We scout potato crops for research institutes and seed growers, and we build and repair our own field equipment.
Walking the greenhouse aisles by hand finds disease too late, so we need a wheeled inspection robot with an arm and a gripper.

1. Volume is 60 machines a year. Aim for a build cost under 20,000 dollars each, and no more than 25,000 dollars of tooling in all.
2. With the arm parked, it is at most 700 mm wide and 1,100 mm long. It turns round within 1,300 mm at an aisle's end.
3. It drives at 0.8 m/s or more, clears hoses with 80 mm under the belly, and weighs at most 120 kg for our van ramps.
4. The arm carries 3 kg at its tool face, which must be ISO 9409-1-50-4-M6 to take the tools we own.
5. The fingertips reach plants 600 mm to either side of the robot's middle, from 700 to 1,300 mm above the floor. The gripper must be able to match its angle to the leaf.
6. The gripper takes anything from a leaf to a 50 mm stem.
7. It maps the aisle, notices obstacles on all four sides, takes overview and close-up pictures, and measures the temperature, humidity and CO2 of the outside air.
8. It runs on 48 V for 4 hours per charge at an average draw of 250 W. Work must then go on without mains power.
9. Drive, electronics and arm are protected to IP54. The air is damp and the plants are misted.
10. A person on either side can stop all motion, and the arm must not drop. A dead machine can be pushed away.
11. Battery, fuses and wheel electronics are changed with hand tools, without lifting off the body.
12. We have sheet-metal, welding, machining and assembly shops. Our suppliers cast, forge, mould, extrude, stamp, print, coat, cut gears and make circuit boards and harnesses.

# The design

### What the aisle and the bench ask

With the shoulder 1,000 mm above the floor, the worst plant lies 600 mm out and 300 mm up or down. The fingertips must reach √(600² + 300²) = 671 mm. The payload weighs 3 × 9.81 = 29 N. Four hours at 250 W take 1,000 Wh.

### Choices that set the layout

| Question | Chosen | Loses, and why |
|---|---|---|
| Turning | Four driven wheels, skid-steered | Steered wheels: at 30° a 330 × 90 tyre sweeps ±121 mm. Within 700 mm that leaves a 214 mm hull, narrower than the 236 mm battery |
| Arm's place | Above the body, foot at 750 mm | On the deck rails the shoulder is at 660 mm, and the highest plant is √(600² + 640²) = 877 mm away. The arm reaches 783 |
| Arm links | Sand castings | Die casting: six steel tools exceed the tooling limit. Milling can't reach inside the curved hollow necks |
| Arm cables | Through hollow joints | Outside leads snag on foliage |

### Wheels that scrub as they turn

A skidding tyre passes no more than friction allows. A wheel that carries half of 95 kg (466 N) asks for 0.8 × 466 × 0.165 = 62 N m. Its gear motor gives 30 N m rated and 75 peak. At 350 degrees a second the robot does π × 0.33 × 350/360 = 1.0 m/s.

The gearbox should carry torque only, so a splined shaft floats in a hub on two 6906 bearings, 41.5 mm apart. With that wheel load and its side force, the outer bearing takes 466 × 78/41.5 + 373 × 165/41.5 = 2.4 kN. Its static rating is roughly 5 kN.

### A hull that opens from three sides

The hull is 2.5 mm steel, folded and welded, with its floor at 100 mm. Eight M5 screws hold each cover:

- The rear door lets the battery slide out as a drawer. Two stops and four pins locate it, and two rubber buffers press it home.
- The belly plate carries and cools the wheel drivers.
- The deck hatch uncovers fuses, main board and deck plug.

Aluminium above the deck saves weight where it would raise the centre of gravity.

### Carrying the arm past the sheet metal

The 2 mm body shell shouldn't carry the arm. Load goes from the base through an 8 mm plate, a 150 mm square riser and a frame on four posts to the deck rails. Under the base, four M5 screws at about 6 kN hold 4 × 6,000 × 0.15 × 0.0485 = 175 N m by friction. J1 peaks at 82.

### Six joints in three sizes

Matching place and angle takes six axes. Upper arm, forearm and hand measure 256 + 210 + 164 = 630 mm to the tool face. Held level, the payload alone puts 29.4 × 0.63 = 18.5 N m on J2. The needs below include the arm's weight and are estimates.

| Axis | Needs, N m | Rated / peak | Motor × ratio | Brake at output | Output screws hold |
|---|---|---|---|---|---|
| J1 | no weight on a level floor | 40 / 82 | 0.5 × 120 = 60 | 84 | 101 |
| J2 | 33 | 40 / 82 | 60 | 84 | 101 |
| J3 | 18 | 21 / 54 | 0.25 × 120 = 30 | 54 | 81 |
| J4, J5 | 7 | 9 / 19 | 0.13 × 100 = 13 | 20 | 37 |
| J6 | turning only | 9 / 19 | 13 | 20 | 37 |

Losses bring the fourth column down to the ratings. The last column is friction, for example 6 × 5,000 × 0.15 × 0.0225 = 101 N m. Each joint is a cartridge with strain wave reducer, frameless motor, brake, encoders and board. It is tested on the bench, then slid into its link.

### A gripper for leaf and stem

A 250 N servo drives two cranks, and parallel links keep the pads square. Each pad gets at least 125 × 13/34 = 48 N. Holding 3 kg at a friction of 0.6 takes 25 N. The pads open to 63 mm.

### Pieces and processes at 60 a year

| Pieces | Material | Process |
|---|---|---|
| Hull, pods, guards | steel S235 | laser, bend, weld, powder-coat |
| Deck, body, doors, tray | aluminium 5052 | laser, bend; the shell is welded |
| Rails, frame posts | 6063 slot profile | saw, drill |
| Drive beams, frame plates, arm plate | 6061 | laser, drill |
| Hub housings, hubs | 6061, steel C45 | turn; hubs broached and ground |
| Rim halves | 5052, 4 mm | spin |
| Six arm links | A356, 4 mm walls | sand-cast over one core, bore |
| Arm base, flanges, motor housings | 6061 | turn, drill |
| Gripper halves, fingers and linkage | 6061, cranks 7075 | mill |
| Noses, camera pedestal | PETG | filament printing |
| Black box, collar, caps, lead clamps | PA12 | powder printing |

Casting asks for even walls and a core that is held through the links' openings. Sheet parts keep to simple bends.

Bought parts include tyres, gear motors, reducers, motors, brakes, bearings, battery, drivers, computer and sensors. The sensors are a lidar, a dome camera, a wrist depth camera, four sonars, two side radars and a climate sensor.

### Leads and the stop circuit

One trunk rises from hull to body and parts at the deck plug. In the arm, two 48 V leads, a signal lead and a coaxial line pass the 7.4 mm tubes of J1 to J5. Only the last two go on through J6, where a slip ring lets the tool turn.

A stop button on each side drops both contactors and the wheel drivers' torque, and all ten brakes fall in. A key switch frees the brakes of a dead machine, fed by the pack or, if that is flat, through the charging socket.

### Order of assembly and service

1. Weld and coat the hull; fit beams, tray, gear motors and hubs.
2. Close the deck; add wheels, body floor, frame and shell.
3. Fit riser, camera head and lidar.
4. Build the arm outward from its base, then add the gripper.
5. Fit wheel drivers and battery last, and close the covers.

Contactors, converters and gear motors need the deck raised, with body and arm on it. Lifting points for a hoist, and props that hold the deck before anyone reaches under it, have to be worked out.

### Check against the brief

- **Cost and tooling:** not costed. Sand castings, laser-cut sheet and printed covers serve both. Parts, labour, patterns and core boxes must be priced before release, against 20,000 dollars a machine and 25,000 of tooling.
- **Width and length:** met, 630 mm of 700 over the radar screws and 972 mm of 1,100 from bumper to rain hoods.
- **Turning:** met, 2 × √(205² + 504²) = 1,088 mm against 1,300.
- **Speed:** met, 1.0 m/s against 0.8.
- **Ground clearance:** met, 94 mm under the belly screws against 80, which leaves the tyres 14 to sink under load.
- **Mass:** 95 kg estimated against 120; to be weighed.
- **Payload:** 3 kg at the tool face lies within the ratings by estimate; to be tested. Held level in the fingers for long, the limit is 2.4 kg.
- **Tool face:** met, with four M6 threads on a 50 mm circle, a 31.5 mm recess and a 6 mm pin hole.
- **Reach:** met, 783 mm against 671. Matching the leaf's angle is missed at the far corners, where the hand can lean only 38° from the line to the shoulder. Nearer in it leans further. To stand square to that line at the corners, upper arm and forearm need √(671² + 317²) = 742 mm instead of 466, and stronger joints. Which leaf angles matter there?
- **Grip:** met, 63 mm for a 50 mm stem; shut, the pads press on each other and so hold a leaf.
- **Sensing:** fitted; obstacle detection is to be tested. The body hides the rear from the lidar, which leaves two sonars there.
- **Run time:** missed. 48 × 20 = 960 Wh lasts 3.8 hours. A charged spare pack keeps work going. To last four hours even when age has taken a fifth of its capacity, a new pack must hold 1,000/(0.8 × 48) = 26 Ah; whether that fits the drawer has to be worked out.
- **IP54:** provided for; hull, body and arm are to be tested. The body's floor stands 1 mm off the shell at its sides and 2 mm at the rear, which would let splashes in. Sponge 1.5 and 3 mm thick fills these gaps, squeezed by a third, and the front flange is bedded in a bead of sealant. Rubber plugs shut the two 12.5 mm driver holes that face down, and three valves drain condensate. The black box breathes on purpose, so the units in it are bought to IP54. Units in the open, such as lidar, sonars, wrist camera, gripper servo and stop buttons, need it too, but their orders don't ask for it yet.
- **Stopping and pushing:** provided for wheels, arm and gripper; to be tested. By estimate the brakes hold over twice what keeps the arm up. The camera inside its closed dome, the lidar and the covered fans keep their supply and can still move. Must they stop too? Then the safety relay has to cut their supply as well.
- **Field service:** met for the three named items: battery, wheel drivers and the hull's fuses each lie behind a cover with eight M5 screws, clear of the body. The fused terminal strip in the body is reached through a side door with eight M4 screws.

Two risks remain. The slim reducers are made to order, and their maker must confirm the ratings. The arm's end stops are in software only. J1 to J5 need hard stops that hold the arm at full speed, which may cost J1 and J4 a few degrees.

I have yet to draw hard stops, the deck's lifting points and props, and the larger pack into the model that follows. They hold up its release; the arm's length, and what else a stop button must cut, wait for your answers.

design.py (build123d, millimetres) builds the pieces and their assembly, and ends with product, the parts list, where each made piece names the folder of its shop programs. Part 1 of 6:

FILE: design.py
"""Greenhouse inspection robot: skid-steer chassis, equipment body, six-axis arm and gripper. The front is -y."""
import math
from functools import cache
from types import SimpleNamespace as Sizes

from build123d import *


# ---------------------------------------------------------------- chassis
TYRE_D, TYRE_W, TRACK, WHEELBASE = 330, 90, 524, 490
AXLE_Z = TYRE_D / 2
KNOBS, KNOB_H, KNOB_R = 56, 4, 7.8
KNOB_ROWS = [(TYRE_D, 0, 0), (TYRE_D - 2.5, 17.2, 8), (TYRE_D - 19, 34.6, 38)]  # across the tops, from the middle, lean
HULL_X, HULL_Y, FLOOR_Z, HULL_TOP, HULL_T = 180, 372, 100, 392, 2.5
HULL_FLANGE, HULL_CHIN = 32, 30
LEDGE_Y, LEDGE_SCREW_X, LEDGE_HOLE = 308, 55, 28  # a ledge across each end of the hull carries the deck's gasket and two of its screws
POD_LEDGE = Sizes(wide=24, span=(4, 90), screw=78)  # likewise along each cheek of a pod, measured down the wing's slope
SHEET = 2  # deck, pods, tray and body
DECK_Z = HULL_TOP + SHEET
GASKET_T, GASKET_GAP, GASKET_END = 1.5, 1, 24  # sponge, squeezed by a third to the thickness of the M5 washers that lie in it
HULL_RIM = HULL_TOP - GASKET_GAP
HATCH_LAND = 18
DECK_HATCH, BELLY_HATCH = Sizes(y=-211, size=(224, 136)), Sizes(y=0, size=(200, 340))  # openings for fuses, main board and deck plug, and for the wheel drivers
BATTERY_HATCH = Sizes(y=248, size=(244, 70))  # in the rear wall, where y is the height
WING_X, WING_ANGLE, WING_L, WING_Y = 198, 34, 104, 62
WING_EDGE = [(16, HULL_Y), (26, 111), (WING_L, WING_Y)]  # down the slope, along the robot
GAUGE_S, STOP_S = 36, 80  # down the wing's slope
POD_Y, POD_X, POD_NECK = 55, 310, 278
POD_Z = (FLOOR_Z + 8, 124, 234, 284)  # floor, foot and head of the outer face, foot of the neck
RADAR, RADAR_WINDOW, RADAR_BODY, RADAR_Z, RADAR_SCREW = (86, 84), (72, 60), (60, 38), 180, 36
RAIL_X, RAIL_W, RAIL_H, RAIL_Y, SLOT_OFFSET = 164, 60, 16, (-352, 440), 18
RAIL_SCREW_Y = (-320, -80, 80, 320)  # those under the body are reached through its doors, with 200 of room for the driver
RAIL_TOP, SLOT_X, SLOT_LIP = DECK_Z + RAIL_H, RAIL_X + SLOT_OFFSET, 3
TRUNK_HOLE, TRUNK_AT, BOX_LEAD_Y = 40, (70, 150), 30 - HULL_Y
TRUNK_LEADS = {"12 V": (-8, 4, 5), "arm plus": (5, -8, 4), "arm minus": (-6, -7, 4), "CAN": (9, 2, 3), "lidar": (2, 9, 5), "run": (0, 0, 3)}  # x, y and diameter in a grommet's skin
BOX_LEADS = {"12 V": (-3.5, -2.5, 4), "lidar": (0, 3.5, 5), "climate": (3.5, -2.5, 3)}
HEAD_HOLE, HEAD_LEADS = 30, {"picture": (0, 0, 5), "12 V": (8, 0, 3)}

NOSE_Z, NOSE_H, NOSE_BAR_X, NOSE_BAR_D, NOSE_EAR_D, NOSE_RAMP, NOSE_BEVEL = 328, 66, 130, 38, 54, 14, 4
NOSE_EAR = [(NOSE_BAR_X, 0), (160, 0), (222, 40), (222, 50), (184, NOSE_H), (NOSE_BAR_X, NOSE_H)]
NOSE_SCREWS = {"bar": [(-70, 16), (70, 16)], "ear": [(141, 16), (141, 42)]}
NOSE_LEAD_D = 8
NOSE_RIM, NOSE_RECESS = 7, 1.5  # an ear's face lies sunk within a rim
SONAR_Y = NOSE_EAR_D - NOSE_RECESS
LAMP, LAMP_Z, SONAR_X, SONAR_Z, SONAR_D = (210, 27, 12), 43, 166, 43, 24

BUMPER_D, BUMPER_WALL, BUMPER_L, BUMPER_Y, BUMPER_Z = 28, 2, 410, -490, 129
BUMPER_HALF = BUMPER_L / 2 - 3  # the tube's, without its plugs
GUARD_X, GUARD_Z, GUARD_T, GUARD_LIP = (136, 284), (134, 212), 4, 24
GUARD_Y = (-418, -442)  # back and front of the arms that stand before the tyres
GUARD_BOLTS, TAB_BOLT, TAB = [(147, 170), (166, 170)], (171, -455), 40
GUSSET_FOOT, GUSSET_HEAD = 64, 16
FRONT_SCREWS = [(0, 180), (0, 248)]  # threads for a tow plate, each shut by a screw

# ---------------------------------------------------------------- wheel drive, along the axle from the hull's outer face
DRIVE_SPIGOT, DRIVE_PCD = 56, 76
SPLINE = Sizes(teeth=6, root=18, d=22, wide=5)  # ISO 14, 6 x 18 x 22: 35 MPa on the flanks at 75 N m
SPLINE_PLAY = 0.15  # off the shaft's teeth, and twice off its diameters, so that it floats in the hub and passes only torque
HUB_BEARING, HUB_TRACK, CLIP = Sizes(bore=30, d=47, wide=9), 35, Sizes(root=28.6, groove=1.6, thick=1.5)  # 6906, the seal's track, DIN 471
BEAM_L, BEAM_H, BEAM_T, BEAM_BOLT_Y = 600, 100, 6, 130
GEARMOTOR_D, GEARMOTOR_L, GEARMOTOR_SHAFT_L = 92, 148, 39
HUB_BEARING_Z, HUB_SEAL_Z, HUB_HOUSING_L, HUB_FLANGE_T = (-0.5, 41), 50.5, 58, 10
HUB_PCD, HUB_PILOT, HUB_D, HUB_BORE, HUB_END, HUB_KEYED = 48, 30, 62, 23, -4.5, 33  # the flange leaves the housing's screws free
RIM_T, RIM_SEAT, RIM_D, RIM_DEPTH, RIM_PCD = 4, 152.4, 176, 42, 116  # bead seat of a 6 inch tyre; 2.5 bar at most
WHEEL_MID = TRACK / 2 - HULL_X
MOTOR_FACE = -HULL_T - BEAM_T
HUB_FACE = WHEEL_MID - RIM_T

# ---------------------------------------------------------------- in the hull
BATTERY, BATTERY_REAR, BATTERY_PLUG, BATTERY_SOCKET = (236, 550, 60), 363, (36, 12, 16), (60, 26, 32)
BATTERY_FRONT, SOCKET_FLOAT = BATTERY_REAR - BATTERY[1], 1  # the socket's housing stays this far from the pack and its plug, and carries no load
CONTACT = Sizes(d=6, x=8, engaged=7, carrier=(30, 4, 12), wall=4)  # two pins on a carrier that floats in the socket
BATTERY_PIN = Sizes(d=12, long=24, x=90, z=14, play=0.4)  # two on the stops and two on the door hold the pack sideways and down
BATTERY_STOP, BATTERY_STOP_SCREW = (40, 20, 25), 13
BUFFER, BUFFER_AT = Sizes(d=20, high=12), (96, 256)  # squeezed by a sixth, the two press the pack on its stops with 480 N
SHELF_Z = BATTERY_HATCH.y - BATTERY_HATCH.size[1] / 2 + SHEET
SHELF_FLANGE, SHELF_TONGUE, SHELF_SCREWS = 24, 224, [(y, 200) for y in (-172, 0, 172)]
SHELF_LIP = Sizes(wide=200, neck=7, long=12, angle=30)
SOCKET_AT = (0, BATTERY_FRONT - SOCKET_FLOAT - BATTERY_SOCKET[1] / 2)
TRAY_X, TRAY_L, TRAY_Z, TRAY_FOOT, TRAY_SCREW = 122, 380, 282, 24, (136, 150)
CARRIER_X, CARRIER_Y, CARRIER_Z, CARRIER_SCREW = (76, 118), (-282, -146), TRAY_Z + SHEET, (98, 11, (0, -168))  # its two ears lie on the tray
PLINTH_T = 8  # it lifts the wheel drivers above the hull's floor, and passes their heat to the belly plate
DRIVER, DRIVER_Y, CHOPPER, CHOPPER_AT = (150, 44, 34), 40, (100, 44, 30), {"wheels": (0, -120), "arm": (-60, 170)}
MAIN_BOARD, MAIN_BOARD_HOLES, MAIN_BOARD_Y, MAIN_STANDOFF = (130, 80), (60, 35), -235, 10
MAIN_PLUGS = {name: (15.5 * (k - 3), y) for y, row in (
    (-32, ("front right sonar", "front driver", "front lamp", "climate", "computer", "left radar", "front left sonar")),
    (32, ("rear right sonar", "right radar", "rear driver", "rear lamp", "stop state", "supply", "rear left sonar"))) for k, name in enumerate(row)}
TRAY_UNITS = {  # size, places; each has two feet in line with x
    "Contactor": ((46, 40, 58), [(-52, -66), (52, -66)]),
    "Fuse block": ((110, 34, 36), [(0, -163)]),
    "Precharge relay": ((56, 36, 50), [(0, -8)]),
    "Precharge resistor": ((44, 22, 16), [(-79, -8), (79, -8)]),
    "Safety relay": ((100, 45, 70), [(0, 50)]),
    "Converter 24 V": ((64, 70, 32), [(-56, 145)]),
    "Converter 12 V": ((64, 70, 32), [(56, 145)]),
}
CARRIER_UNITS = {"Fuse block 12 V": ((50, 26, 30), (-90, MAIN_BOARD_Y)), "Deck socket": ((56, 38, 24), (90, MAIN_BOARD_Y))}  # their feet are in line with y
DECK_PLUG, DECK_PLUG_X, DECK_PLUG_IN = (56, 18, 22), 10, 10
DECK_WAYS = {name: 7 * (k - 3) for k, name in enumerate(("climate", "box 12 V", "CAN", "12 V", "run", "arm minus", "arm plus"))}
FOOT_REACH, FOOT_T = 7, 3  # of a bought unit: from its case to the screw, and the foot's thickness
MAIN_SWITCH_AT, RELEASE_AT, CHARGE_AT = (-70, 163), (0, 163), (70, 163)
DRAIN = Sizes(d=22, hole=4, pcd=14)  # an umbrella valve hangs under four holes, which lie flush in the floor
FLOOR_DRAINS, BELLY_DRAINS, POD_DRAINS = [(0, -310), (0, 310)], [(0, -156), (0, 156)], [(240, 0)]

# ---------------------------------------------------------------- body
FLOOR_T, FLOOR_PLAY = 3, 2  # the shell is screwed to the floor's front flange, and has this play at the rear one
BODY_X, BODY_Z, BODY_TOP = 191, RAIL_TOP + FLOOR_T, 640
BODY_FRONT, BODY_KNEE, BODY_BROW, BODY_REAR = -118, 482, -54, 440
BODY_SCREW_X, BODY_SCREW_Z, BODY_FLANGE, FLOOR_SCREW_Y = (-60, 60), 429, 30, (-70, 100)
DOOR_LAND, DOOR_SCREWS = 26, [(first + (BODY_REAR - 13 - first) * k / 3, z) for first, z in ((-41, 627), (-104, 427)) for k in range(4)]
HANDLE, HANDLE_AT = (104, 44), (152, 538)
TURRET_X, TURRET_EAVE, TURRET_RIDGE, TURRET_BACK, HEAD_TILT = 101, 634, 70, 146, 15
TURRET_FRONT = BODY_FRONT - SHEET
HEAD_S, HEAD_PCD = 96, 128  # up the turret's top from the eave
PEDESTAL_D, PEDESTAL_H, COLLAR_H, DOME_D, DOME_Z = 173, 68, 22, 130, 102
HORN_D, HORN_Z, HORN_PLATE, HORN_PLATE_Z, HORN_SCREWS = 98, 548, (120, 76), 582, [(-49, 608), (49, 608)]
HORN_FIX, HORN_LEAD_Z, HORN_PLATE_T = [(-22, 24), (22, 24)], 560, 4
FAN_AT, FILTER_AT, FAN_PITCH = [(-120, 575), (120, 575)], (0, 520), 71.5
HOOD, ANTENNA_AT = Sizes(side=84, flange=2, wide=63, high=68, deep=28, wall=1.5), (-140, 395)
COMPUTER, COMPUTER_AT, SWITCH, SWITCH_AT = (170, 130, 62), (0, -25), (110, 60, 30), (-50, 110)
STRIP, STRIP_AT = (90, 30, 36), (72, 70)
BOX, BOX_Y, BOX_R, BOX_SCREWS = (296, 108, 87), -380, 20, (116, 45)
BOX_PLATE_Y, BOX_PLATE_SCREW_Y = (-352, -300), (-338, -312)
LIDAR_D, LIDAR_H, LIDAR_Y, LIDAR_PLATE, LIDAR_SCREW, LIDAR_PCD, LIDAR_RISE = 100, 100, -396, (124, 100, 6), (54, 26), 64, 11
CLIMATE, CLIMATE_X, LIDAR_BOX, LIDAR_BOX_X = (36, 50, 40), 116, (90, 60, 30), -56
DUCT_X, DUCT, DUCT_END, DUCT_LEAD_Z, BOX_FAN = 84, (66, 70), 6, 60, Sizes(side=40, thick=10, pitch=32, z=32)  # the sensor's air duct and the fan at its end

ARM_Y, ARM_Z = 285, 750
RISER, RISER_WALL, RISER_BOLT, ARM_PLATE, ARM_PLATE_T = 150, 6, 62, 180, 8
RISER_SEAL_T = 0.5  # PTFE tape on both ends of the riser, as its four bolts leave it
GLAND_X, GLAND_COVER = 64, Sizes(long=33, wide=19.6, high=13, bore=17.6)
FRAME_PLATE, FRAME_T, POST, POST_AT, FRAME_SCREW_Y = (376, 170), 10, 30, (150, 65), (-30, 30)
POST_L = BODY_TOP - SHEET - BODY_Z - 2 * FRAME_T

# ---------------------------------------------------------------- arm
SHOULDER_H, UPPER_ARM, FOREARM, HAND = 250, 256, 210, 164
POSE = (-4, 70, 32, 9, 49, 0)
LIMITS = (178, 130, 135, 178, 128, 360)
BASE_H, BASE_D, BASE_SKIRT_D, BASE_SKIRT_H, BASE_FOOT_D, BASE_FOOT_H, BASE_PCD, BASE_PLUG_Z = 143, 86, 102, 70, 108, 10, 97, 62
FLUTE_W, FLUTE_R = 14, 43.5
BASE_BORE, CORD, CORD_DEPTH, CORD_GROOVE = 80, 2, 1.5, 2.7  # the O-rings under the base and in the joint caps are squeezed by a quarter
BAND_W, BAND_T, SEAM_GAP = 9, 1, 1
# A joint cartridge lies along z with z = 0 at the mouth of the link that holds it
OUTPUT_Z, REDUCER_FACE, PILOT_Z, RADIAL_Z, SPIGOT_L, FLANGE_T = 8, 5.5, 6, 5, 10, 5
BAND_SCREW_HEAD = 5.5  # ISO 14581 M3, whose small head leaves over 2 of metal to a link's edge
RADIAL_ANGLES, OUTPUT_PINS, OUTPUT_PIN_IN = (0, 60, 125, 180, 235, 300), (30, 150), 5.5  # uneven, so that each piece goes on one way only
BARREL_TURN = 30  # of a cartridge in a barrel, so that no screw lies under the neck
HOUSING_FLANGE, HOUSING_END, BRAKE_L, BRAKE_PCD, STANDOFF = 10, 7, 10, 36, 5
CABLE_HOLE, LEAD_HOLE = 19, 4  # in an output flange, and in a motor housing
PLATE_FLANGE = 1.5  # of the front bearing's plate, which the reducer's screws clamp on the motor housing
SHAFT_BORE, TUBE_D, TUBE_SEAT, TUBE_BORE, BOARD_D, BOARD_HOLE, BOARD_T = 11, 10, 9, 7.4, 44, 11, 1.6
SHAFT_D, SHAFT_FLATS, SHAFT_PLAY = 14, 13, 0.03  # wave generator and brake disc slide on, and are driven by two flats
SHAFT_CLIP, GENERATOR_SEAT = Sizes(root=13.4, groove=1.1, thick=1, z=-2), 4.5  # DIN 471 14 x 1 holds the wave generator on its shoulder
OUTPUT_RING_Z, TUBE_CLIP = (1.8, 3.5), Sizes(root=8.5, groove=0.5, thick=0.4, d=10.1)  # from the board: the output's encoder ring lies between a shoulder and a snap ring
ROTOR_SHIM, ROTOR_PLAY = 0.52, 0.03  # the shim behind the rear bearing is picked to leave this end play
JOINT_PLUGS, JOINT_PLUG_R, JOINT_PLUG_L, PHASE_PAD_R = (150, 270), 11, 6.5, 19.2  # angles of the two rows of bus plugs, whose mouths face the shaft
JOINT_PLUG_WAYS = {"plus": -7.1, "minus": -2.1, "signals": 5.4}  # along a row
LEAD_H, LEAD_PAD = 2.4, Sizes(inner=14, outer=21, thick=2, span=(112, 302))  # above the board's outer face
LEAD_CLAMP = Sizes(d=37, under=3.3, top=5.3, boss=6.2, foot=3, span=(90, 330), tunnel=3.8, rib=1.2)
STEM_D, STEM_BORE, STEM_KEY, STEM_IN = 6.6, 4.4, 2, 3.5  # of J6's lead clamp, which holds the slip ring's stator
SMALL = Sizes(name="small", frame=14, ratio=100, d=54, back=-10, out_d=38, out_pcd=29, out_m=3, cup=18.5, rated=9, peak=19, grams=(115, 65, 26),
              lead_r=16.5, brake=Sizes(suffix="", d=44, disc=26, torque=0.2, watts=2, grams=70),
              motor=Sizes(d=40, stack=9, long=16.2, gap_d=25.5, gap=0.4, bore=17, rim=1.5, slots=12, poles=14, torque=0.13, grams=(34, 32, 24)))
MEDIUM = Sizes(name="medium", frame=17, ratio=120, d=62, back=-13, out_d=46, out_pcd=36, out_m=4, cup=19.5, rated=21, peak=54, grams=(165, 100, 44),
               lead_r=21, brake=Sizes(suffix=" medium", d=48, disc=28, torque=0.45, watts=4, grams=90),
               motor=Sizes(d=50, stack=8, long=16, gap_d=35, gap=0.6, bore=26, rim=1.6, slots=18, poles=20, torque=0.25, grams=(40, 43, 33)))
LARGE = Sizes(name="large", frame=20, ratio=120, d=74, back=-16, out_d=56, out_pcd=45, out_m=4, cup=22.5, rated=40, peak=82, grams=(270, 160, 70),
              lead_r=25.5, brake=Sizes(suffix=" large", d=56, disc=31, torque=0.7, watts=6, grams=130),
              motor=Sizes(d=60, stack=10, long=19, gap_d=43, gap=0.6, bore=33, rim=1.8, slots=18, poles=20, torque=0.5, grams=(68, 70, 54)))
for joint in (SMALL, MEDIUM, LARGE):
    joint.pcd, joint.seat = joint.d - 7, HOUSING_FLANGE - joint.back
    joint.floor = joint.back - joint.cup
    joint.end = joint.floor - HOUSING_END
    joint.rear = joint.end + ROTOR_SHIM + ROTOR_PLAY
    joint.stack_z = joint.floor + 1 + (joint.motor.long - joint.motor.stack) / 2
    joint.board_z = joint.end - BRAKE_L - STANDOFF

# A link casting has its hinge along x and runs along z to a round mouth. Each row is a section of its neck:
# it spans from (x, z) to (x, z), with its half thickness and its fullness (2 an ellipse, 4 nearly square).
LINK_WALL, LINK_BLEND, CAP_T = 4, 2.2, 3
CAP_PILOT, CAP_SEAL_Z, CAP_LEAD_IN = 4.5, -2, 0.6
FOOT_DEPTH, COUPLING_BORE = SPIGOT_L + 0.5, 66
SHOULDER = Sizes(joint=LARGE, barrel=82, span=(-63, 14), long=SHOULDER_H - BASE_H - OUTPUT_Z, skin=BASE_D, bore=LARGE.d, depth=FOOT_DEPTH, turn=0,
                 rows=[(-59, 0, 4, 0, 39, 3.5), (-58, 20, 4, 20, 37, 3), (-53, 38, 4, 40, 33, 2.6), (-46, 54, 6, 54, 31, 2.3), (-43, 66, 15, 66, 33, 2.1), (-43, 77, 32, 77, 39, 2), (-43, 88, 43, 88, 43, 2)])
UPPER_ROOT = Sizes(joint=LARGE, barrel=82, span=(15, 46), long=122, skin=74, bore=COUPLING_BORE, depth=FOOT_DEPTH, turn=0,
                   rows=[(17, 0, 44, 0, 38, 4), (17, 25, 44, 25, 36, 3.5), (17, 46, 44, 48, 31, 3), (8, 59, 43, 65, 30, 2.6), (-13, 74, 41, 80, 32, 2.2), (-30, 90, 39, 94, 35, 2), (-37, 110, 37, 110, 37, 2)])
UPPER_HEAD = Sizes(joint=MEDIUM, barrel=70, span=(14, 44), long=UPPER_ARM - UPPER_ROOT.long - OUTPUT_Z + SEAM_GAP, skin=74, bore=COUPLING_BORE, depth=FOOT_DEPTH, turn=0,
                   rows=[(16, 0, 42, 0, 32, 4), (16, 20, 42, 20, 30, 3.5), (16, 42, 42, 42, 25, 3), (13, 57, 42, 60, 24, 2.6), (-1, 73, 41, 78, 27, 2.3), (-23, 90, 39, 94, 33, 2), (-37, 115, 37, 115, 37, 2)])
ELBOW = Sizes(joint=MEDIUM, barrel=70, span=(-56, 13), long=124, skin=62, bore=SMALL.d, depth=SMALL.seat, turn=180,
              rows=[(-52, 0, 3, 0, 32, 3.5), (-51, 20, 3, 20, 30, 3), (-46, 42, 4, 44, 25, 2.6), (-39, 56, 17, 55, 26, 2.2), (-35, 68, 29, 66, 30, 2), (-33, 82, 32, 82, 32, 2), (-31, 112, 31, 112, 31, 2)])
WRIST = Sizes(joint=SMALL, barrel=62, span=(-50, 15), long=FOREARM - ELBOW.long - OUTPUT_Z, skin=62, bore=SMALL.d, depth=FOOT_DEPTH, turn=180,
              rows=[(-46, 0, 5, 0, 28, 3.5), (-45, 18, 5, 18, 26, 3), (-41, 34, 5, 37, 21, 2.6), (-35, 47, 11, 47, 20, 2.2), (-32, 57, 23, 56, 25, 2), (-31, 68, 31, 68, 31, 2)])
PALM = Sizes(joint=SMALL, barrel=62, span=(16, 43), long=112, skin=62, bore=SMALL.d, depth=SMALL.seat, turn=0,
             rows=[(18, 0, 41, 0, 28, 4), (18, 16, 41, 16, 27, 3.5), (18, 32, 40, 34, 24, 3), (6, 39, 39, 46, 23, 2.6), (-14, 45, 36, 55, 26, 2.2), (-27, 56, 33, 64, 30, 2), (-31, 78, 31, 78, 31, 2)])

TOOL_BODY_L = 24
TOOL_FLANGE_L = HAND - PALM.long - OUTPUT_Z - TOOL_BODY_L
ISO_D, ISO_RECESS, ISO_RECESS_L, ISO_PCD, ISO_PIN = 63, 31.5, 6.2, 50, 6  # ISO 9409-1-50-4-M6
SLIP_RING, SLIP_RING_Z = Sizes(flange=49, flange_t=2, pcd=44, d=20, back=-5, front=9, stub=-10), -TOOL_FLANGE_L - SPIGOT_L
CAMERA, CAMERA_R, CAMERA_Z, CAMERA_SCREW_X, BRACKET_W, BRACKET_SCREW = (90, 26, 40), 38, -32, 11, 34, (18, -9)

# The gripper lies along z from the tool flange's face and opens along x
ADAPTER_D, ADAPTER_T, GRIP_T, GRIP_W, GRIP_FOOT_SCREW = 68, 9, 12, 46, (19.5, 6)
CRANK_PIVOT, LINK_PIVOT, CRANK_L, CRANK_SHUT, CRANK_OPEN = (20, 86), (38, 76), 34, -24, 32
LINK_W, LINK_T, PIN_D, CROSS_X, FINGER_T, FINGER_L, PAD_T, PAD_SQUEEZE = 8, 6, 3, 7, 14, 36, 1.5, 0.25
GRIP_SCREWS, SERVO, SERVO_Z = [(18, 28), (18, 58)], (26, 14, 46), 17  # its 250 N give 48 N at each pad, which hold 58 N at a friction of 0.6
CRANK_MID = (CRANK_SHUT + CRANK_OPEN) / 2
STROKE = 2 * (CRANK_PIVOT[0] - CROSS_X) * math.tan(math.radians(CRANK_OPEN - CRANK_MID))
CROSS_Z = CRANK_PIVOT[1] - STROKE / 2

GRIP_STEP, GRIP_PLAY = 69.5, 0.1
TIP_X, TIP_Z = CRANK_PIVOT[0] + CRANK_L * math.sin(math.radians(CRANK_SHUT)), CRANK_PIVOT[1] + CRANK_L * math.cos(math.radians(CRANK_SHUT))
LINK_OFFSET = (LINK_PIVOT[0] - CRANK_PIVOT[0], LINK_PIVOT[1] - CRANK_PIVOT[1])

CLEAR = {2.5: 2.9, 3: 3.4, 4: 4.5, 5: 5.5, 6: 6.6, 8: 9}
PITCH = {2.5: 0.45, 3: 0.5, 4: 0.7, 5: 0.8, 6: 1, 8: 1.25}
CLINCH = {3: (4.2, 6.3, 1.5), 4: (5.4, 7.9, 2), 5: (6.4, 8.7, 2), 6: (8.7, 11, 4)}  # shank, body, height
PIN_GRIP, PIN_SLIP = 0.03, 0.02  # holes for dowels are reamed so much under where they are pressed in, and over where they slide
PIN_SLOT = 1  # a dowel's slot is so much longer than wide
DRIVER_WAY = 12.5  # a hole through which a countersunk M5 is set
UP = (Align.CENTER, Align.CENTER, Align.MIN)
DOWN = (Align.CENTER, Align.CENTER, Align.MAX)


# ================================================================ features that many pieces share
def sin(degrees):
    return math.sin(math.radians(degrees))


def cos(degrees):
    return math.cos(math.radians(degrees))


def tan(degrees):
    return math.tan(math.radians(degrees))


def circle_of(pcd, count, start=0):
    return [(pcd / 2 * cos(start + 360 * k / count), pcd / 2 * sin(start + 360 * k / count)) for k in range(count)]


def corners(x, y, at=(0, 0)):
    return [(at[0] + i * x, at[1] + j * y) for i in (-1, 1) for j in (-1, 1)]


def facing(at, way):
    """A place whose z points along way."""
    return Plane(at, z_dir=way).location


def radial(radius, z, angles):
    return [facing((radius * cos(a), radius * sin(a), z), (cos(a), sin(a), 0)) for a in angles]


def on(plane, points):
    return [plane.location * Pos(*point) for point in points]


def level(z, points, down=False):
    return [Pos(x, y, z) * Rot(180 * down, 0, 0) for x, y in points]


def outline(points):
    """A face through corners (u, v) or (u, v, radius)."""
    with BuildSketch(mode=Mode.PRIVATE) as sketch:
        Polygon(*[p[:2] for p in points], align=None)
        for u, v, radius in [p for p in points if len(p) > 2]:
            fillet(sketch.vertices().sort_by_distance((u, v, 0))[0], radius)
    face = sketch.face()
    return face if face.normal_at().Z > 0 else -face


def turned(points):
    """A solid of revolution about z through corners (diameter, z) or (diameter, z, radius)."""
    with BuildPart(mode=Mode.PRIVATE) as part:
        revolve(Plane.XZ * outline([(p[0] / 2, *p[1:]) for p in points]), Axis.Z)
    return part.part


def folded(points, thick, radius=None):
    """The section of a bent sheet: points run along one face, and the metal lies to their left."""
    points, radius = [Vector(p) for p in points], radius or thick
    ways = [(b - a).normalized() for a, b in zip(points, points[1:])]
    near, far = [], []
    for point, before, after in zip(points, ways[:1] + ways, ways + ways[-1:]):
        turn, left = before.cross(after).Z, Vector(-before.Y - after.Y, before.X + after.X)
        other = point + left * (thick / (1 + before.dot(after)))
        radii = [()] * 2 if abs(turn) < 1e-6 else [(radius + thick * (turn > 0),), (radius + thick * (turn < 0),)]
        near.append((point.X, point.Y, *radii[0]))
        far.append((other.X, other.Y, *radii[1]))
    return outline(near + far[::-1])


def holes(places, d, depth, above=0):
    """Plain holes that run from each place against its z."""
    with BuildPart(mode=Mode.PRIVATE) as hole:
        with Locations((0, 0, above)):
            Cylinder(d / 2, depth + above, align=DOWN)
    return [place * hole.part for place in places]


def drilled(places, d, depth, above=0, tap=None, tap_depth=0):
    """Blind holes that end in the drill's point; a thread is drawn at its major diameter."""
    mouth = [(d, -tap_depth), (tap, -tap_depth), (tap, above)] if tap else [(d, above)]
    hole = turned([(0, above), (0, -depth - 0.3 * d), (d, -depth), *mouth])
    return [place * hole for place in places]


def tapped(places, m, deep, above=0):
    return drilled(places, m - PITCH[m], deep + 2 * PITCH[m], above, m, deep)


def countersunk(places, m, depth, above=1, head=None):
    """Holes for screws whose heads are flush with each place; ISO 10642, unless the head is given."""
    head, clear = head or 2.24 * m, CLEAR[m]
    hole = turned([(0, above), (0, -depth), (clear, -depth), (clear, (clear - head) / 2), (head + 2 * above, above)])
    return [place * hole for place in places]


def dowel_slot(place, d, depth):
    """It lies along y and points at the dowel or pilot that locates the piece: its flanks clock, and its length takes up their distance."""
    with BuildPart(mode=Mode.PRIVATE) as slot:
        with BuildSketch():
            SlotCenterToCenter(PIN_SLOT, d + PIN_SLIP, rotation=90)
        extrude(amount=-depth)
    return place * slot.part


def threads(places, m, deep):
    return [{"male": False, "d": m, "pitch": PITCH[m], "from": list(p.position), "to": list((p * Pos(0, 0, -deep)).position)} for p in places]


def ring(outer, inner, z0, z1):
    return turned([(inner, z0), (outer, z0), (outer, z1), (inner, z1)])


# ================================================================ chassis
def wall(y):
    """A plane across the robot at y with coordinates (x, z); it faces the front."""
    return Plane.XZ.offset(-y)


def flank(x):
    """A plane along the robot at x with coordinates (y, z); it faces +x."""
    return Plane.YZ.offset(x)


def cut(solids):
    add(solids, mode=Mode.SUBTRACT)


def feet(size, at):
    return [(at[0] + side * (size[0] / 2 + FOOT_REACH), at[1]) for side in (-1, 1)]


TURN = (Location(), Rot(0, 0, 180))  # right and left, or front and rear
AXLE = [Plane((HULL_X, y, AXLE_Z), x_dir=(0, 1, 0), z_dir=(1, 0, 0)).location for y in (-WHEELBASE / 2, WHEELBASE / 2)]
WING = Plane((WING_X, 0, HULL_TOP), x_dir=(cos(WING_ANGLE), 0, -sin(WING_ANGLE)), z_dir=(sin(WING_ANGLE), 0, cos(WING_ANGLE)))
HULL_LINE = [(-HULL_Y, HULL_RIM), (-HULL_Y, FLOOR_Z + HULL_CHIN), (HULL_CHIN - HULL_Y, FLOOR_Z), (HULL_Y - HULL_CHIN, FLOOR_Z), (HULL_Y, FLOOR_Z + HULL_CHIN), (HULL_Y, HULL_RIM)]
HULL_FLOOR = FLOOR_Z + HULL_T
DRIVE_BOLTS, MOTOR_SCREWS = circle_of(DRIVE_PCD, 4, 45), circle_of(DRIVE_PCD, 2, 90)
BEAM_BOLTS = [(-BEAM_BOLT_Y, AXLE_Z), (BEAM_BOLT_Y, AXLE_Z)]
NOSE_BOLTS = [(x, NOSE_Z + z) for x, z in NOSE_SCREWS["bar"]] + [(side * x, NOSE_Z + z) for side in (1, -1) for x, z in NOSE_SCREWS["ear"]]
NOSE_LEADS = [(0, NOSE_Z + LAMP_Z), (SONAR_X, NOSE_Z + SONAR_Z), (-SONAR_X, NOSE_Z + SONAR_Z)]
BELLY_UNITS = [("Wheel driver", DRIVER, (0, -DRIVER_Y)), ("Wheel driver", DRIVER, (0, DRIVER_Y)), ("Brake chopper", CHOPPER, CHOPPER_AT["wheels"])]
BELLY_FEET = [foot for _, size, at in BELLY_UNITS for foot in feet(size, at)]
REAR_WALL = Plane((0, HULL_Y, 0), x_dir=(-1, 0, 0), z_dir=(0, 1, 0)).location
POD_LEAD = (0, 335)
LASHING_POINTS = on(flank(HULL_X), corners(HULL_Y - 20, 44, (0, 270)))  # threads for lashing eyes, each shut by a screw
RAIL_SCREWS = [(side * RAIL_X, y) for side in (1, -1) for y in RAIL_SCREW_Y]
LEDGE_SCREWS = corners(LEDGE_SCREW_X, LEDGE_Y + GASKET_END / 2)
POD_SCREWS = [(POD_LEDGE.screw, end * (POD_Y - POD_LEDGE.wide / 2)) for end in (-1, 1)]
BELLY_TOP = FLOOR_Z - GASKET_GAP
PLINTH_TOP = BELLY_TOP + PLINTH_T


def drain_holes(z, points, thick):
    return holes(level(z + thick, [(x + u, y + v) for x, y in points for u, v in [(0, 0), *circle_of(DRAIN.pcd, 4)]]), DRAIN.hole, thick)


def hatch_screws(hatch):
    x, y = ((side + HATCH_LAND) / 2 for side in hatch.size)
    return [(i * x, hatch.y + j * y) for i in (-1, 0, 1) for j in (-1, 0, 1) if i or j]


BATTERY_SCREWS = [REAR_WALL * Pos(*p) for p in hatch_screws(BATTERY_HATCH)]


def hatch_outline(hatch, land=0):
    with BuildSketch(mode=Mode.PRIVATE) as face:
        with Locations((0, hatch.y)):
            RectangleRounded(*(side + 2 * land for side in hatch.size), 4 + land / 3)
    return face.sketch


def hatch_cover(hatch, thick, nuts=()):
    with BuildPart() as cover:
        extrude(hatch_outline(hatch, HATCH_LAND), thick)
        cut(holes(level(thick, hatch_screws(hatch)), CLEAR[5], thick))
        if nuts:
            cut(holes(level(thick, nuts), CLINCH[4][0], thick))
    return cover.part


def gasket(outside, inside, washers):
    with BuildPart() as frame:
        extrude(outside, GASKET_T)
        extrude(inside, GASKET_T, mode=Mode.SUBTRACT)
        cut(holes(level(GASKET_T, washers), 9.8, GASKET_T))
    return frame.part


def make_deck_hatch():
    return hatch_cover(DECK_HATCH, SHEET)


def make_belly_plate():
    """It carries and cools the wheel drivers, which come down on it."""
    with BuildPart() as plate:
        add(hatch_cover(BELLY_HATCH, HULL_T, BELLY_FEET))
        cut(drain_holes(0, BELLY_DRAINS, HULL_T))
    return plate.part


PLINTH = (DRIVER[0] + 2 * FOOT_REACH + 14, 40)
PLINTH_HOLES = level(PLINTH_T / 2, feet(DRIVER, (0, 0)) + feet(CHOPPER, (0, 0)))


def make_plinth():
    """A flat bar under each wheel driver and the chopper."""
    with BuildPart() as bar:
        Box(*PLINTH, PLINTH_T)
        cut(holes(PLINTH_HOLES, CLEAR[4], PLINTH_T))
    return bar.part


def make_battery_door():
    with BuildPart() as door:
        add(hatch_cover(BATTERY_HATCH, HULL_T))
        cut(holes(level(HULL_T, [(side * BATTERY_PIN.x, SHELF_Z + BATTERY_PIN.z) for side in (-1, 1)]), CLEAR[5], HULL_T))
    return door.part


def hatch_gasket(hatch):
    return gasket(hatch_outline(hatch, HATCH_LAND), hatch_outline(hatch), hatch_screws(hatch))


def make_hatch_gasket():
    return hatch_gasket(DECK_HATCH)


def make_belly_gasket():
    return hatch_gasket(BELLY_HATCH)


def make_battery_gasket():
    return hatch_gasket(BATTERY_HATCH)


POD_SEAL_Y, POD_SEAL_S = (POD_Y - 4, POD_Y + 6), (1.2, 95.5, 102)  # across a cheek, and down the wing's slope


def make_deck_gasket():
    """Its ears lie on the pods' cheeks."""
    edge, (near, far) = HULL_X - 2 * HULL_T, POD_SEAL_Y
    quarter = [(edge, HULL_Y), (edge, far), (WING_X, far), (WING_X, near), (edge, near)]
    with BuildSketch() as frame:
        add(outline(mirrored(both_halves(quarter))))
        with Locations((0, -HULL_Y), (0, HULL_Y)):
            Rectangle(2 * (HULL_X - HULL_FLANGE), 2 * (HULL_Y - LEDGE_Y - GASKET_END), mode=Mode.SUBTRACT)
        with Locations((0, BOX_LEAD_Y), (0, -BOX_LEAD_Y)):
            Circle(LEDGE_HOLE / 2 + 10)
            Circle(LEDGE_HOLE / 2, mode=Mode.SUBTRACT)
    return gasket(frame.sketch, outline(mirrored(both_halves([(HULL_X - HULL_FLANGE, LEDGE_Y)]))), RAIL_SCREWS + LEDGE_SCREWS)


def make_pod_gasket():
    """Under a wing of the deck, on the pod's rim."""
    near, far, (start, inner, outer) = POD_Y - POD_LEDGE.wide + 3, POD_SEAL_Y[1], POD_SEAL_S
    with BuildPart() as strip:
        extrude(outline(both_halves([(outer, far), (start, far), (start, near), (inner, near)])), GASKET_T)
        cut(holes(level(GASKET_T, POD_SCREWS), 9.8, GASKET_T))
    return strip.part


def make_hull_ledge():
    with BuildPart() as ledge:
        extrude(outline(mirrored([(HULL_X - HULL_FLANGE, HULL_T - HULL_Y), (HULL_X - HULL_FLANGE, -LEDGE_Y)])), HULL_T)
        cut(holes(level(HULL_T, [p for p in LEDGE_SCREWS if p[1] < 0]), CLINCH[5][0], HULL_T))
        cut(holes(level(HULL_T, [(0, BOX_LEAD_Y)]), LEDGE_HOLE, HULL_T))
    return ledge.part


def make_pod_ledge():
    with BuildPart() as ledge:
        extrude(outline(both_halves([(s, POD_LEDGE.wide / 2) for s in POD_LEDGE.span])), SHEET)
        cut(holes(level(SHEET, [(POD_LEDGE.screw, 0)]), CLINCH[5][0], SHEET))
    return ledge.part


def make_hull_pan():
    with BuildPart() as pan:
        extrude(Plane.YZ * folded(HULL_LINE, HULL_T), HULL_X - HULL_T, both=True)
        extrude(Pos(0, 0, FLOOR_Z) * hatch_outline(BELLY_HATCH), HULL_T, mode=Mode.SUBTRACT)
        cut(holes(level(HULL_FLOOR, hatch_screws(BELLY_HATCH)), CLINCH[5][0], HULL_T))
        cut(holes(level(HULL_FLOOR, corners(*TRAY_SCREW)), CLINCH[4][0], HULL_T))
        cut(drain_holes(FLOOR_Z, FLOOR_DRAINS, HULL_T))
        extrude(REAR_WALL * hatch_outline(BATTERY_HATCH), -HULL_T, mode=Mode.SUBTRACT)
        cut(holes(BATTERY_SCREWS, CLINCH[5][0], HULL_T))
        cut(holes(on(wall(-HULL_Y), FRONT_SCREWS), CLINCH[4][0], HULL_T))
        for end in TURN:
            cut(holes([end * p for p in on(wall(-HULL_Y), NOSE_BOLTS)], CLEAR[5], HULL_T))
            cut(holes([end * p for p in on(wall(-HULL_Y), NOSE_LEADS)], NOSE_LEAD_D, HULL_T))
        cut(holes(on(wall(-HULL_Y), [(side * x, z) for side in (1, -1) for x, z in GUARD_BOLTS]), CLEAR[8], HULL_T))
        cut(holes(on(wall(HULL_Y - HULL_T), [MAIN_SWITCH_AT, RELEASE_AT, CHARGE_AT]), 22.3, HULL_T))
    return pan.part


def make_hull_side():
    bend, flange_y = HULL_RIM - 3 * HULL_T, HULL_Y - HULL_T - 0.5
    plate = [(-HULL_Y, bend), *[(*p, 2 * HULL_T) for p in HULL_LINE[1:-1]], (HULL_Y, bend), (flange_y, bend), (flange_y, HULL_RIM), (-flange_y, HULL_RIM), (-flange_y, bend)]
    with BuildPart() as side:
        extrude(Plane.XZ * folded([(HULL_X, FLOOR_Z), (HULL_X, HULL_RIM), (HULL_X - HULL_FLANGE, HULL_RIM)], HULL_T), HULL_Y, both=True)
        extrude(Plane.YZ * outline(plate), HULL_X, mode=Mode.INTERSECT)
        cut(holes(AXLE, DRIVE_SPIGOT + 0.5, HULL_T))
        cut(holes([axle * Pos(*p) for axle in AXLE for p in MOTOR_SCREWS], DRIVER_WAY, HULL_T))
        cut(holes([axle * Pos(*p) for axle in AXLE for p in DRIVE_BOLTS] + on(flank(HULL_X), BEAM_BOLTS), CLEAR[8], HULL_T))
        cut(holes(on(flank(HULL_X), [POD_LEAD]), TRUNK_HOLE, HULL_T))
        cut(holes(LASHING_POINTS, CLINCH[6][0], HULL_T))
        cut(holes(level(HULL_RIM, [(RAIL_X, y) for y in RAIL_SCREW_Y]), CLINCH[5][0], HULL_T))
    return side.part


def pod_line():
    floor, foot, head, neck_z = POD_Z
    eave = HULL_TOP - (POD_NECK - WING_X) * tan(WING_ANGLE) - GASKET_GAP / cos(WING_ANGLE)
    return [(HULL_X, floor), (POD_X - foot + floor, floor), (POD_X, foot), (POD_X, head), (POD_NECK, neck_z), (POD_NECK, eave)]


RADAR_SCREWS = [(0, RADAR_Z - RADAR_SCREW), (0, RADAR_Z + RADAR_SCREW)]


def make_pod_wrap():
    with BuildPart() as wrap:
        extrude(Plane.XZ * folded(pod_line(), SHEET), POD_Y, both=True)
        with BuildSketch(flank(POD_X)):
            with Locations((0, RADAR_Z)):
                RectangleRounded(RADAR_BODY[0] + 1, RADAR_BODY[1] + 1, 3)
        extrude(amount=-SHEET, mode=Mode.SUBTRACT)
        cut(holes(on(flank(POD_X), RADAR_SCREWS), CLINCH[4][0], SHEET))
        cut(drain_holes(POD_Z[0], POD_DRAINS, SHEET))
    return wrap.part


def make_pod_cheek():
    line = pod_line()
    with BuildPart() as cheek:
        extrude(Plane.XZ * outline([line[0], *[(*p, 2 * SHEET) for p in line[1:4]], (*line[4], SHEET), line[5], (WING_X - GASKET_GAP * tan(WING_ANGLE / 2), HULL_RIM), (HULL_X, HULL_RIM)]), SHEET)
    return cheek.part


def make_deck():
    tip = WING.from_local_coords((WING_L, 0))
    with BuildPart() as deck:
        extrude(Plane.XZ * folded([(-tip.X, tip.Z), (-WING_X, HULL_TOP), (WING_X, HULL_TOP), (tip.X, tip.Z)], SHEET), HULL_Y, both=True)
        for side in TURN:
            for end in (1, -1):
                scrap = outline([(s, end * y) for s, y in (*WING_EDGE, (WING_L, HULL_Y))])
                extrude(side * (WING * scrap), SHEET, mode=Mode.SUBTRACT)
            cut(holes([side * WING.location * Pos(STOP_S, 0, SHEET)], 22.3, SHEET))
            cut(holes(moved(side * WING.location, level(SHEET, POD_SCREWS)), CLEAR[5], SHEET))
        cut(holes(level(DECK_Z, RAIL_SCREWS + LEDGE_SCREWS), CLEAR[5], SHEET))
        extrude(Pos(0, 0, HULL_TOP) * hatch_outline(DECK_HATCH), SHEET, mode=Mode.SUBTRACT)
        cut(holes(level(DECK_Z, hatch_screws(DECK_HATCH)), CLINCH[5][0], SHEET))
        cut(holes([WING.location * Pos(GAUGE_S, 0, SHEET)], 40.4, SHEET))
        cut(holes(level(DECK_Z, [TRUNK_AT]), TRUNK_HOLE, SHEET))
        cut(holes(level(DECK_Z, [(0, BOX_LEAD_Y)]), 20, SHEET))  # leads of the black box
    return deck.part


def t_slot(x, top):
    """Groove for slot-6 nuts."""
    half = [(3.1, top), (3.1, top - SLOT_LIP), (5.75, top - SLOT_LIP), (5.75, top - 7), (3.5, top - 9.5)]
    return [(x + u, v) for u, v in half] + [(x - u, v) for u, v in half[::-1]]


RAIL_SECTION = [(-RAIL_W / 2, 0), (RAIL_W / 2, 0), (RAIL_W / 2, RAIL_H - 1), (RAIL_W / 2 - 1, RAIL_H), *t_slot(SLOT_OFFSET, RAIL_H), *t_slot(-SLOT_OFFSET, RAIL_H), (1 - RAIL_W / 2, RAIL_H), (-RAIL_W / 2, RAIL_H - 1)]


def make_rail():
    with BuildPart() as rail:
        extrude(wall(RAIL_Y[1]) * outline(RAIL_SECTION), RAIL_Y[1] - RAIL_Y[0])
        cut(countersunk(level(RAIL_H, [(0, y) for y in RAIL_SCREW_Y]), 5, RAIL_H))
    return rail.part


def make_rail_cap():
    """Its two ribbed pegs are pushed into the rail's grooves."""
    with BuildPart() as cap:
        with BuildSketch(Plane.XZ):
            RectangleRounded(RAIL_W, RAIL_H, 1.5, align=(Align.CENTER, Align.MIN))
        extrude(amount=3)
        with Locations(*[(side * SLOT_OFFSET, 0, RAIL_H - SLOT_LIP - 2) for side in (-1, 1)]):
            Box(11.7, 7, 3.6, align=(Align.CENTER, Align.MIN, Align.CENTER))
    return cap.part

def lead_way(x, z):
    """Through a piece of the nose, with room for the hull's grommet."""
    return facing((x, 0, z), (0, 1, 0)) * turned([(0, 0), (15, 0), (15, -3), (NOSE_LEAD_D, -7), (NOSE_LEAD_D, -NOSE_EAR_D), (0, -NOSE_EAR_D)])


def make_nose_bar():
    """The nose is in three pieces that fit the printer."""
    with BuildPart() as bar:
        section = [(0, 0), (0, NOSE_H), (NOSE_BEVEL - NOSE_BAR_D, NOSE_H), (-NOSE_BAR_D, NOSE_H - NOSE_BEVEL), (-NOSE_BAR_D, NOSE_BEVEL), (NOSE_BEVEL - NOSE_BAR_D, 0)]
        extrude(Plane.YZ * outline(section), NOSE_BAR_X - 0.2, both=True)
        with BuildSketch(wall(-NOSE_BAR_D)):
            with Locations((0, LAMP_Z)):
                RectangleRounded(LAMP[0] + 0.4, LAMP[1] + 0.4, 6.2)
        extrude(amount=-LAMP[2], mode=Mode.SUBTRACT)
        cut(lead_way(0, LAMP_Z))
        cut(drilled([facing((x, 0, z), (0, 1, 0)) for x, z in NOSE_SCREWS["bar"]], 6, 12))
    return bar.part


def make_nose_ear():
    with BuildPart() as ear:
        extrude(Plane.XZ * outline(NOSE_EAR), NOSE_EAR_D)
        chamfer(ear.faces().sort_by(Axis.Y)[0].edges().sort_by(Axis.X)[1:], NOSE_BEVEL)
        extrude(outline([(NOSE_BAR_X, -NOSE_BAR_D), (NOSE_BAR_X, -NOSE_EAR_D), (NOSE_BAR_X + NOSE_RAMP, -NOSE_EAR_D)]), NOSE_H, mode=Mode.SUBTRACT)
        with BuildSketch(wall(-NOSE_EAR_D)):
            add(outline([(max(x, NOSE_BAR_X + NOSE_RAMP - NOSE_BEVEL), z) for x, z in NOSE_EAR]))
            offset(amount=-NOSE_RIM, kind=Kind.INTERSECTION)
        extrude(amount=-NOSE_RECESS, mode=Mode.SUBTRACT)
        cut(holes(on(wall(-NOSE_EAR_D), [(SONAR_X, SONAR_Z)]), SONAR_D + 0.4, 18 + NOSE_RECESS))
        cut(lead_way(SONAR_X, SONAR_Z))
        cut(drilled([facing((x, 0, z), (0, 1, 0)) for x, z in NOSE_SCREWS["ear"]], 6, 12))
    return ear.part


def make_nose_ear_mirrored():
    return mirror(make_nose_ear(), Plane.YZ)


GUARD_EDGE = [(GUARD_X[0], -HULL_Y), (HULL_X, -HULL_Y), (HULL_X, -HULL_Y - 20), (HULL_X + 20, GUARD_Y[0], 8), (GUARD_X[1], GUARD_Y[0], 3)]


def make_guard():
    (inner, outer), (low, high), front = GUARD_X, GUARD_Z, GUARD_Y[1]
    with BuildPart() as guard:
        extrude(flank(inner) * folded([(-HULL_Y, low + GUARD_T), (-HULL_Y, high), (front, high), (front, high - GUARD_LIP)], GUARD_T), outer - inner)
        extrude(Plane.XY.offset(low) * outline([*GUARD_EDGE, (outer, BUMPER_Y), (inner, BUMPER_Y)]), high - low, mode=Mode.INTERSECT)
        cut(holes(on(wall(-HULL_Y - GUARD_T), GUARD_BOLTS), CLEAR[8], GUARD_T))
    return guard.part


def make_guard_foot():
    (inner, outer), toe = GUARD_X, BUMPER_Y + BUMPER_D / 2 + 5
    with BuildPart() as foot:
        extrude(outline([*GUARD_EDGE, (outer, GUARD_Y[0] - 14), (BUMPER_L / 2, toe), (inner, toe)]), GUARD_T / 2, both=True)
        with Locations(TAB_BOLT):
            Hole(CLEAR[8] / 2)
    return foot.part


def make_guard_gusset():
    """It ties the foot, which carries the bumper, to the guard's arm."""
    back, low, high, corner = -HULL_Y - GUARD_T, GUARD_Z[0] + GUARD_T, GUARD_Z[1] - GUARD_T, GUARD_T + 1
    with BuildPart() as gusset:
        extrude(Plane.YZ * outline([(back, low), (back, high - corner), (back - corner, high), (back - GUSSET_HEAD, high), (back - GUSSET_FOOT, low + corner), (back - GUSSET_FOOT, low)]), GUARD_T / 2, both=True)
    return gusset.part


def make_guard_mirrored():
    return mirror(make_guard(), Plane.YZ)


def make_bumper_tube():
    with BuildPart() as tube:
        with BuildSketch(Plane.YZ):
            Circle(BUMPER_D / 2)
            Circle(BUMPER_D / 2 - BUMPER_WALL, mode=Mode.SUBTRACT)
        extrude(amount=BUMPER_HALF, both=True)
    return tube.part


def make_bumper_tab():
    toe = BUMPER_Y + BUMPER_D / 2 - TAB_BOLT[1]
    with BuildPart() as tab:
        extrude(outline([(-TAB / 2, toe), (TAB / 2, toe), (TAB / 2, 15, 6), (-TAB / 2, 15, 6)]), GUARD_T)
        Hole(CLEAR[8] / 2)
    return tab.part


# ---------------------------------------------------------------- wheel drive
BEAM_SCREWS = level(BEAM_T, [(end * WHEELBASE / 2 + x, y) for end in (-1, 1) for x, y in MOTOR_SCREWS])
BEAM_HOLES = [(end * WHEELBASE / 2 + x, y) for end in (-1, 1) for x, y in DRIVE_BOLTS] + [(y, 0) for y, _ in BEAM_BOLTS]


def make_drive_beam():
    with BuildPart() as beam:
        with BuildSketch():
            RectangleRounded(BEAM_L, BEAM_H, 12)
            SlotOverall(190, 50, mode=Mode.SUBTRACT)
            with Locations((-WHEELBASE / 2, 0), (WHEELBASE / 2, 0)):
                Circle(DRIVE_SPIGOT / 2 + 0.25, mode=Mode.SUBTRACT)
            with Locations(*BEAM_HOLES):
                Circle(CLEAR[8] / 2, mode=Mode.SUBTRACT)
        extrude(amount=BEAM_T)
        cut(countersunk(BEAM_SCREWS, 5, BEAM_T))
    return beam.part


def hub_housing_profile():
    """Seats for two bearings and a 35 x 47 x 7 seal. The inner seat also centres the gearbox."""
    spigot, (inner, outer), foot, top, seat = DRIVE_SPIGOT, HUB_BEARING_Z, MOTOR_FACE + 0.3, HUB_HOUSING_L, HUB_BEARING.d - 0.02
    outside = [(spigot - 1, foot), (spigot, foot + 0.5), (spigot, 0), (GEARMOTOR_D, 0), (GEARMOTOR_D, HUB_FLANGE_T), (58, HUB_FLANGE_T), (58, top - 1), (56, top)]
    inside = [(48, top), (seat, top - 0.5), (seat, outer), (43, outer), (43, inner + HUB_BEARING.wide), (seat, inner + HUB_BEARING.wide), (seat, foot + 0.5), (48, foot)]
    return outside + inside


def make_hub_housing():
    with BuildPart() as housing:
        add(turned(hub_housing_profile()))
        cut(holes(level(HUB_FLANGE_T, DRIVE_BOLTS), CLEAR[8], HUB_FLANGE_T))
    return housing.part


HUB_FLANGE_Z, HUB_TOP, CLIP_Z = HUB_FACE - 12.5, WHEEL_MID + 6, HUB_BEARING_Z[0] - CLIP.groove
HUB_SEAT, HUB_SHOULDER = HUB_BEARING.bore + 0.01, HUB_BEARING_Z[1] + HUB_BEARING.wide  # k5


def hub_profile(stock=0):
    shoulder, pilot, seat, track = HUB_SHOULDER, HUB_PILOT - 0.2, HUB_SEAT + stock, HUB_TRACK + stock
    outside = [(HUB_BEARING.bore - 1, HUB_END), (seat, HUB_END + 0.5), (seat, shoulder), (HUB_TRACK - 1, shoulder), (track, shoulder + 1), (track, HUB_FLANGE_Z), (HUB_D, HUB_FLANGE_Z), (HUB_D, HUB_FACE), (pilot, HUB_FACE), (pilot, HUB_TOP - 1), (pilot - 2, HUB_TOP)]
    inside = [(HUB_BORE, HUB_TOP), (HUB_BORE, HUB_KEYED), (SPLINE.root, HUB_KEYED), (SPLINE.root, HUB_END + 1), (SPLINE.root + 2, HUB_END)]
    return outside + inside


def spline_section(play=0):
    with BuildSketch(mode=Mode.PRIVATE) as section:
        with PolarLocations(0, SPLINE.teeth):
            Rectangle(SPLINE.d, SPLINE.wide - play, align=(Align.MIN, Align.CENTER))
        Circle(SPLINE.root / 2 - play)
        Circle(SPLINE.d / 2 - play, mode=Mode.INTERSECT)
    return section.face()


def make_hub():
    with BuildPart() as hub:
        add(turned(hub_profile()))
        cut(ring(HUB_SEAT + 1, CLIP.root, CLIP_Z, CLIP_Z + CLIP.groove))
        extrude(Pos(0, 0, HUB_END) * spline_section(), HUB_KEYED - HUB_END, mode=Mode.SUBTRACT)
        cut(holes(level(HUB_FACE, circle_of(HUB_PCD, 6)), 8, HUB_FACE - HUB_FLANGE_Z))
    return hub.part


RIM_LINE = [(HUB_PILOT / 2, 0), (RIM_SEAT / 2, 0), (RIM_SEAT / 2, RIM_DEPTH - 10), (RIM_D / 2, RIM_DEPTH - 2)]
RIM_BEND, VALVE_D = 5, 8
VALVE = facing((RIM_SEAT / 2, 0, 15), (-1, 0, 0))


def make_rim_half():
    with BuildPart() as rim:
        revolve(Plane.XZ * folded(RIM_LINE, RIM_T, RIM_BEND), Axis.Z)
        cut(holes(level(RIM_T, circle_of(HUB_PCD, 6)), CLEAR[8], RIM_T))
        cut(holes(level(RIM_T, circle_of(RIM_PCD, 6, 30)), CLEAR[8], RIM_T))
        cut(holes([VALVE], VALVE_D, 1, RIM_T + 1))
    return rim.part


def both_halves(half):
    return half + [(p[0], -p[1], *p[2:]) for p in half[::-1]]


def tyre_room(wall):
    side = TYRE_W / 2
    return [(RIM_SEAT + 2 * wall, 20 - wall / 2), (210, side - 7 - wall, 14 - wall), (TYRE_D - 28 - 2 * wall, side - 11 - wall, 30 - wall)]


def make_tyre():
    side, base = TYRE_W / 2, TYRE_D - 2 * KNOB_H
    outside = [(RIM_SEAT, 20), (RIM_SEAT, RIM_DEPTH - 10, RIM_BEND), (RIM_D + 4, RIM_DEPTH - 0.3), (210, side, 30), (264, side, 60), (base - 28, side - 5, 14), (base - 4, 25), (base, 8.5)]
    with BuildPart() as knob:
        with BuildSketch(flank(0)):
            RegularPolygon(KNOB_R, 6, rotation=30)
        extrude(amount=-2 * KNOB_H)
    knobs = []
    for row, (d, z, lean) in zip(range(-2, 3), [(d, -z, -lean) for d, z, lean in KNOB_ROWS[:0:-1]] + KNOB_ROWS):
        knobs += [Rot(0, 0, 360 * (k + row % 2 / 2) / KNOBS) * Pos(d / 2, 0, z) * Rot(0, -lean, 0) * knob.part for k in range(KNOBS)]
    inside = tyre_room(0)
    with BuildPart() as tyre:
        add(turned(both_halves(outside) + [(p[0], -p[1], *p[2:]) for p in inside[1:]] + inside[:0:-1]))
        add(knobs, clean=False)
    return tyre.part


def make_inner_tube():
    """Blown up against tyre and rim."""
    with BuildPart() as tube:
        add(turned(both_halves(tyre_room(0))))
        cut(turned(both_halves(tyre_room(1.5))))
        cut(holes([VALVE], 3, 3, 3))
    return tube.part


def make_valve():
    with BuildPart() as valve:
        add(turned([(3, 0), (VALVE_D, 0), (VALVE_D, RIM_T + 0.2), (11, RIM_T + 0.2), (7, 12), (7, 16), (9, 16), (9, 24, 1), (0, 24), (0, 20), (3, 20)]))
    return valve.part


MOTOR_THREADS = [(level(MOTOR_FACE, DRIVE_BOLTS), 8, 16), (level(MOTOR_FACE, circle_of(DRIVE_PCD, 4)), 5, 12)]  # places, size, depth
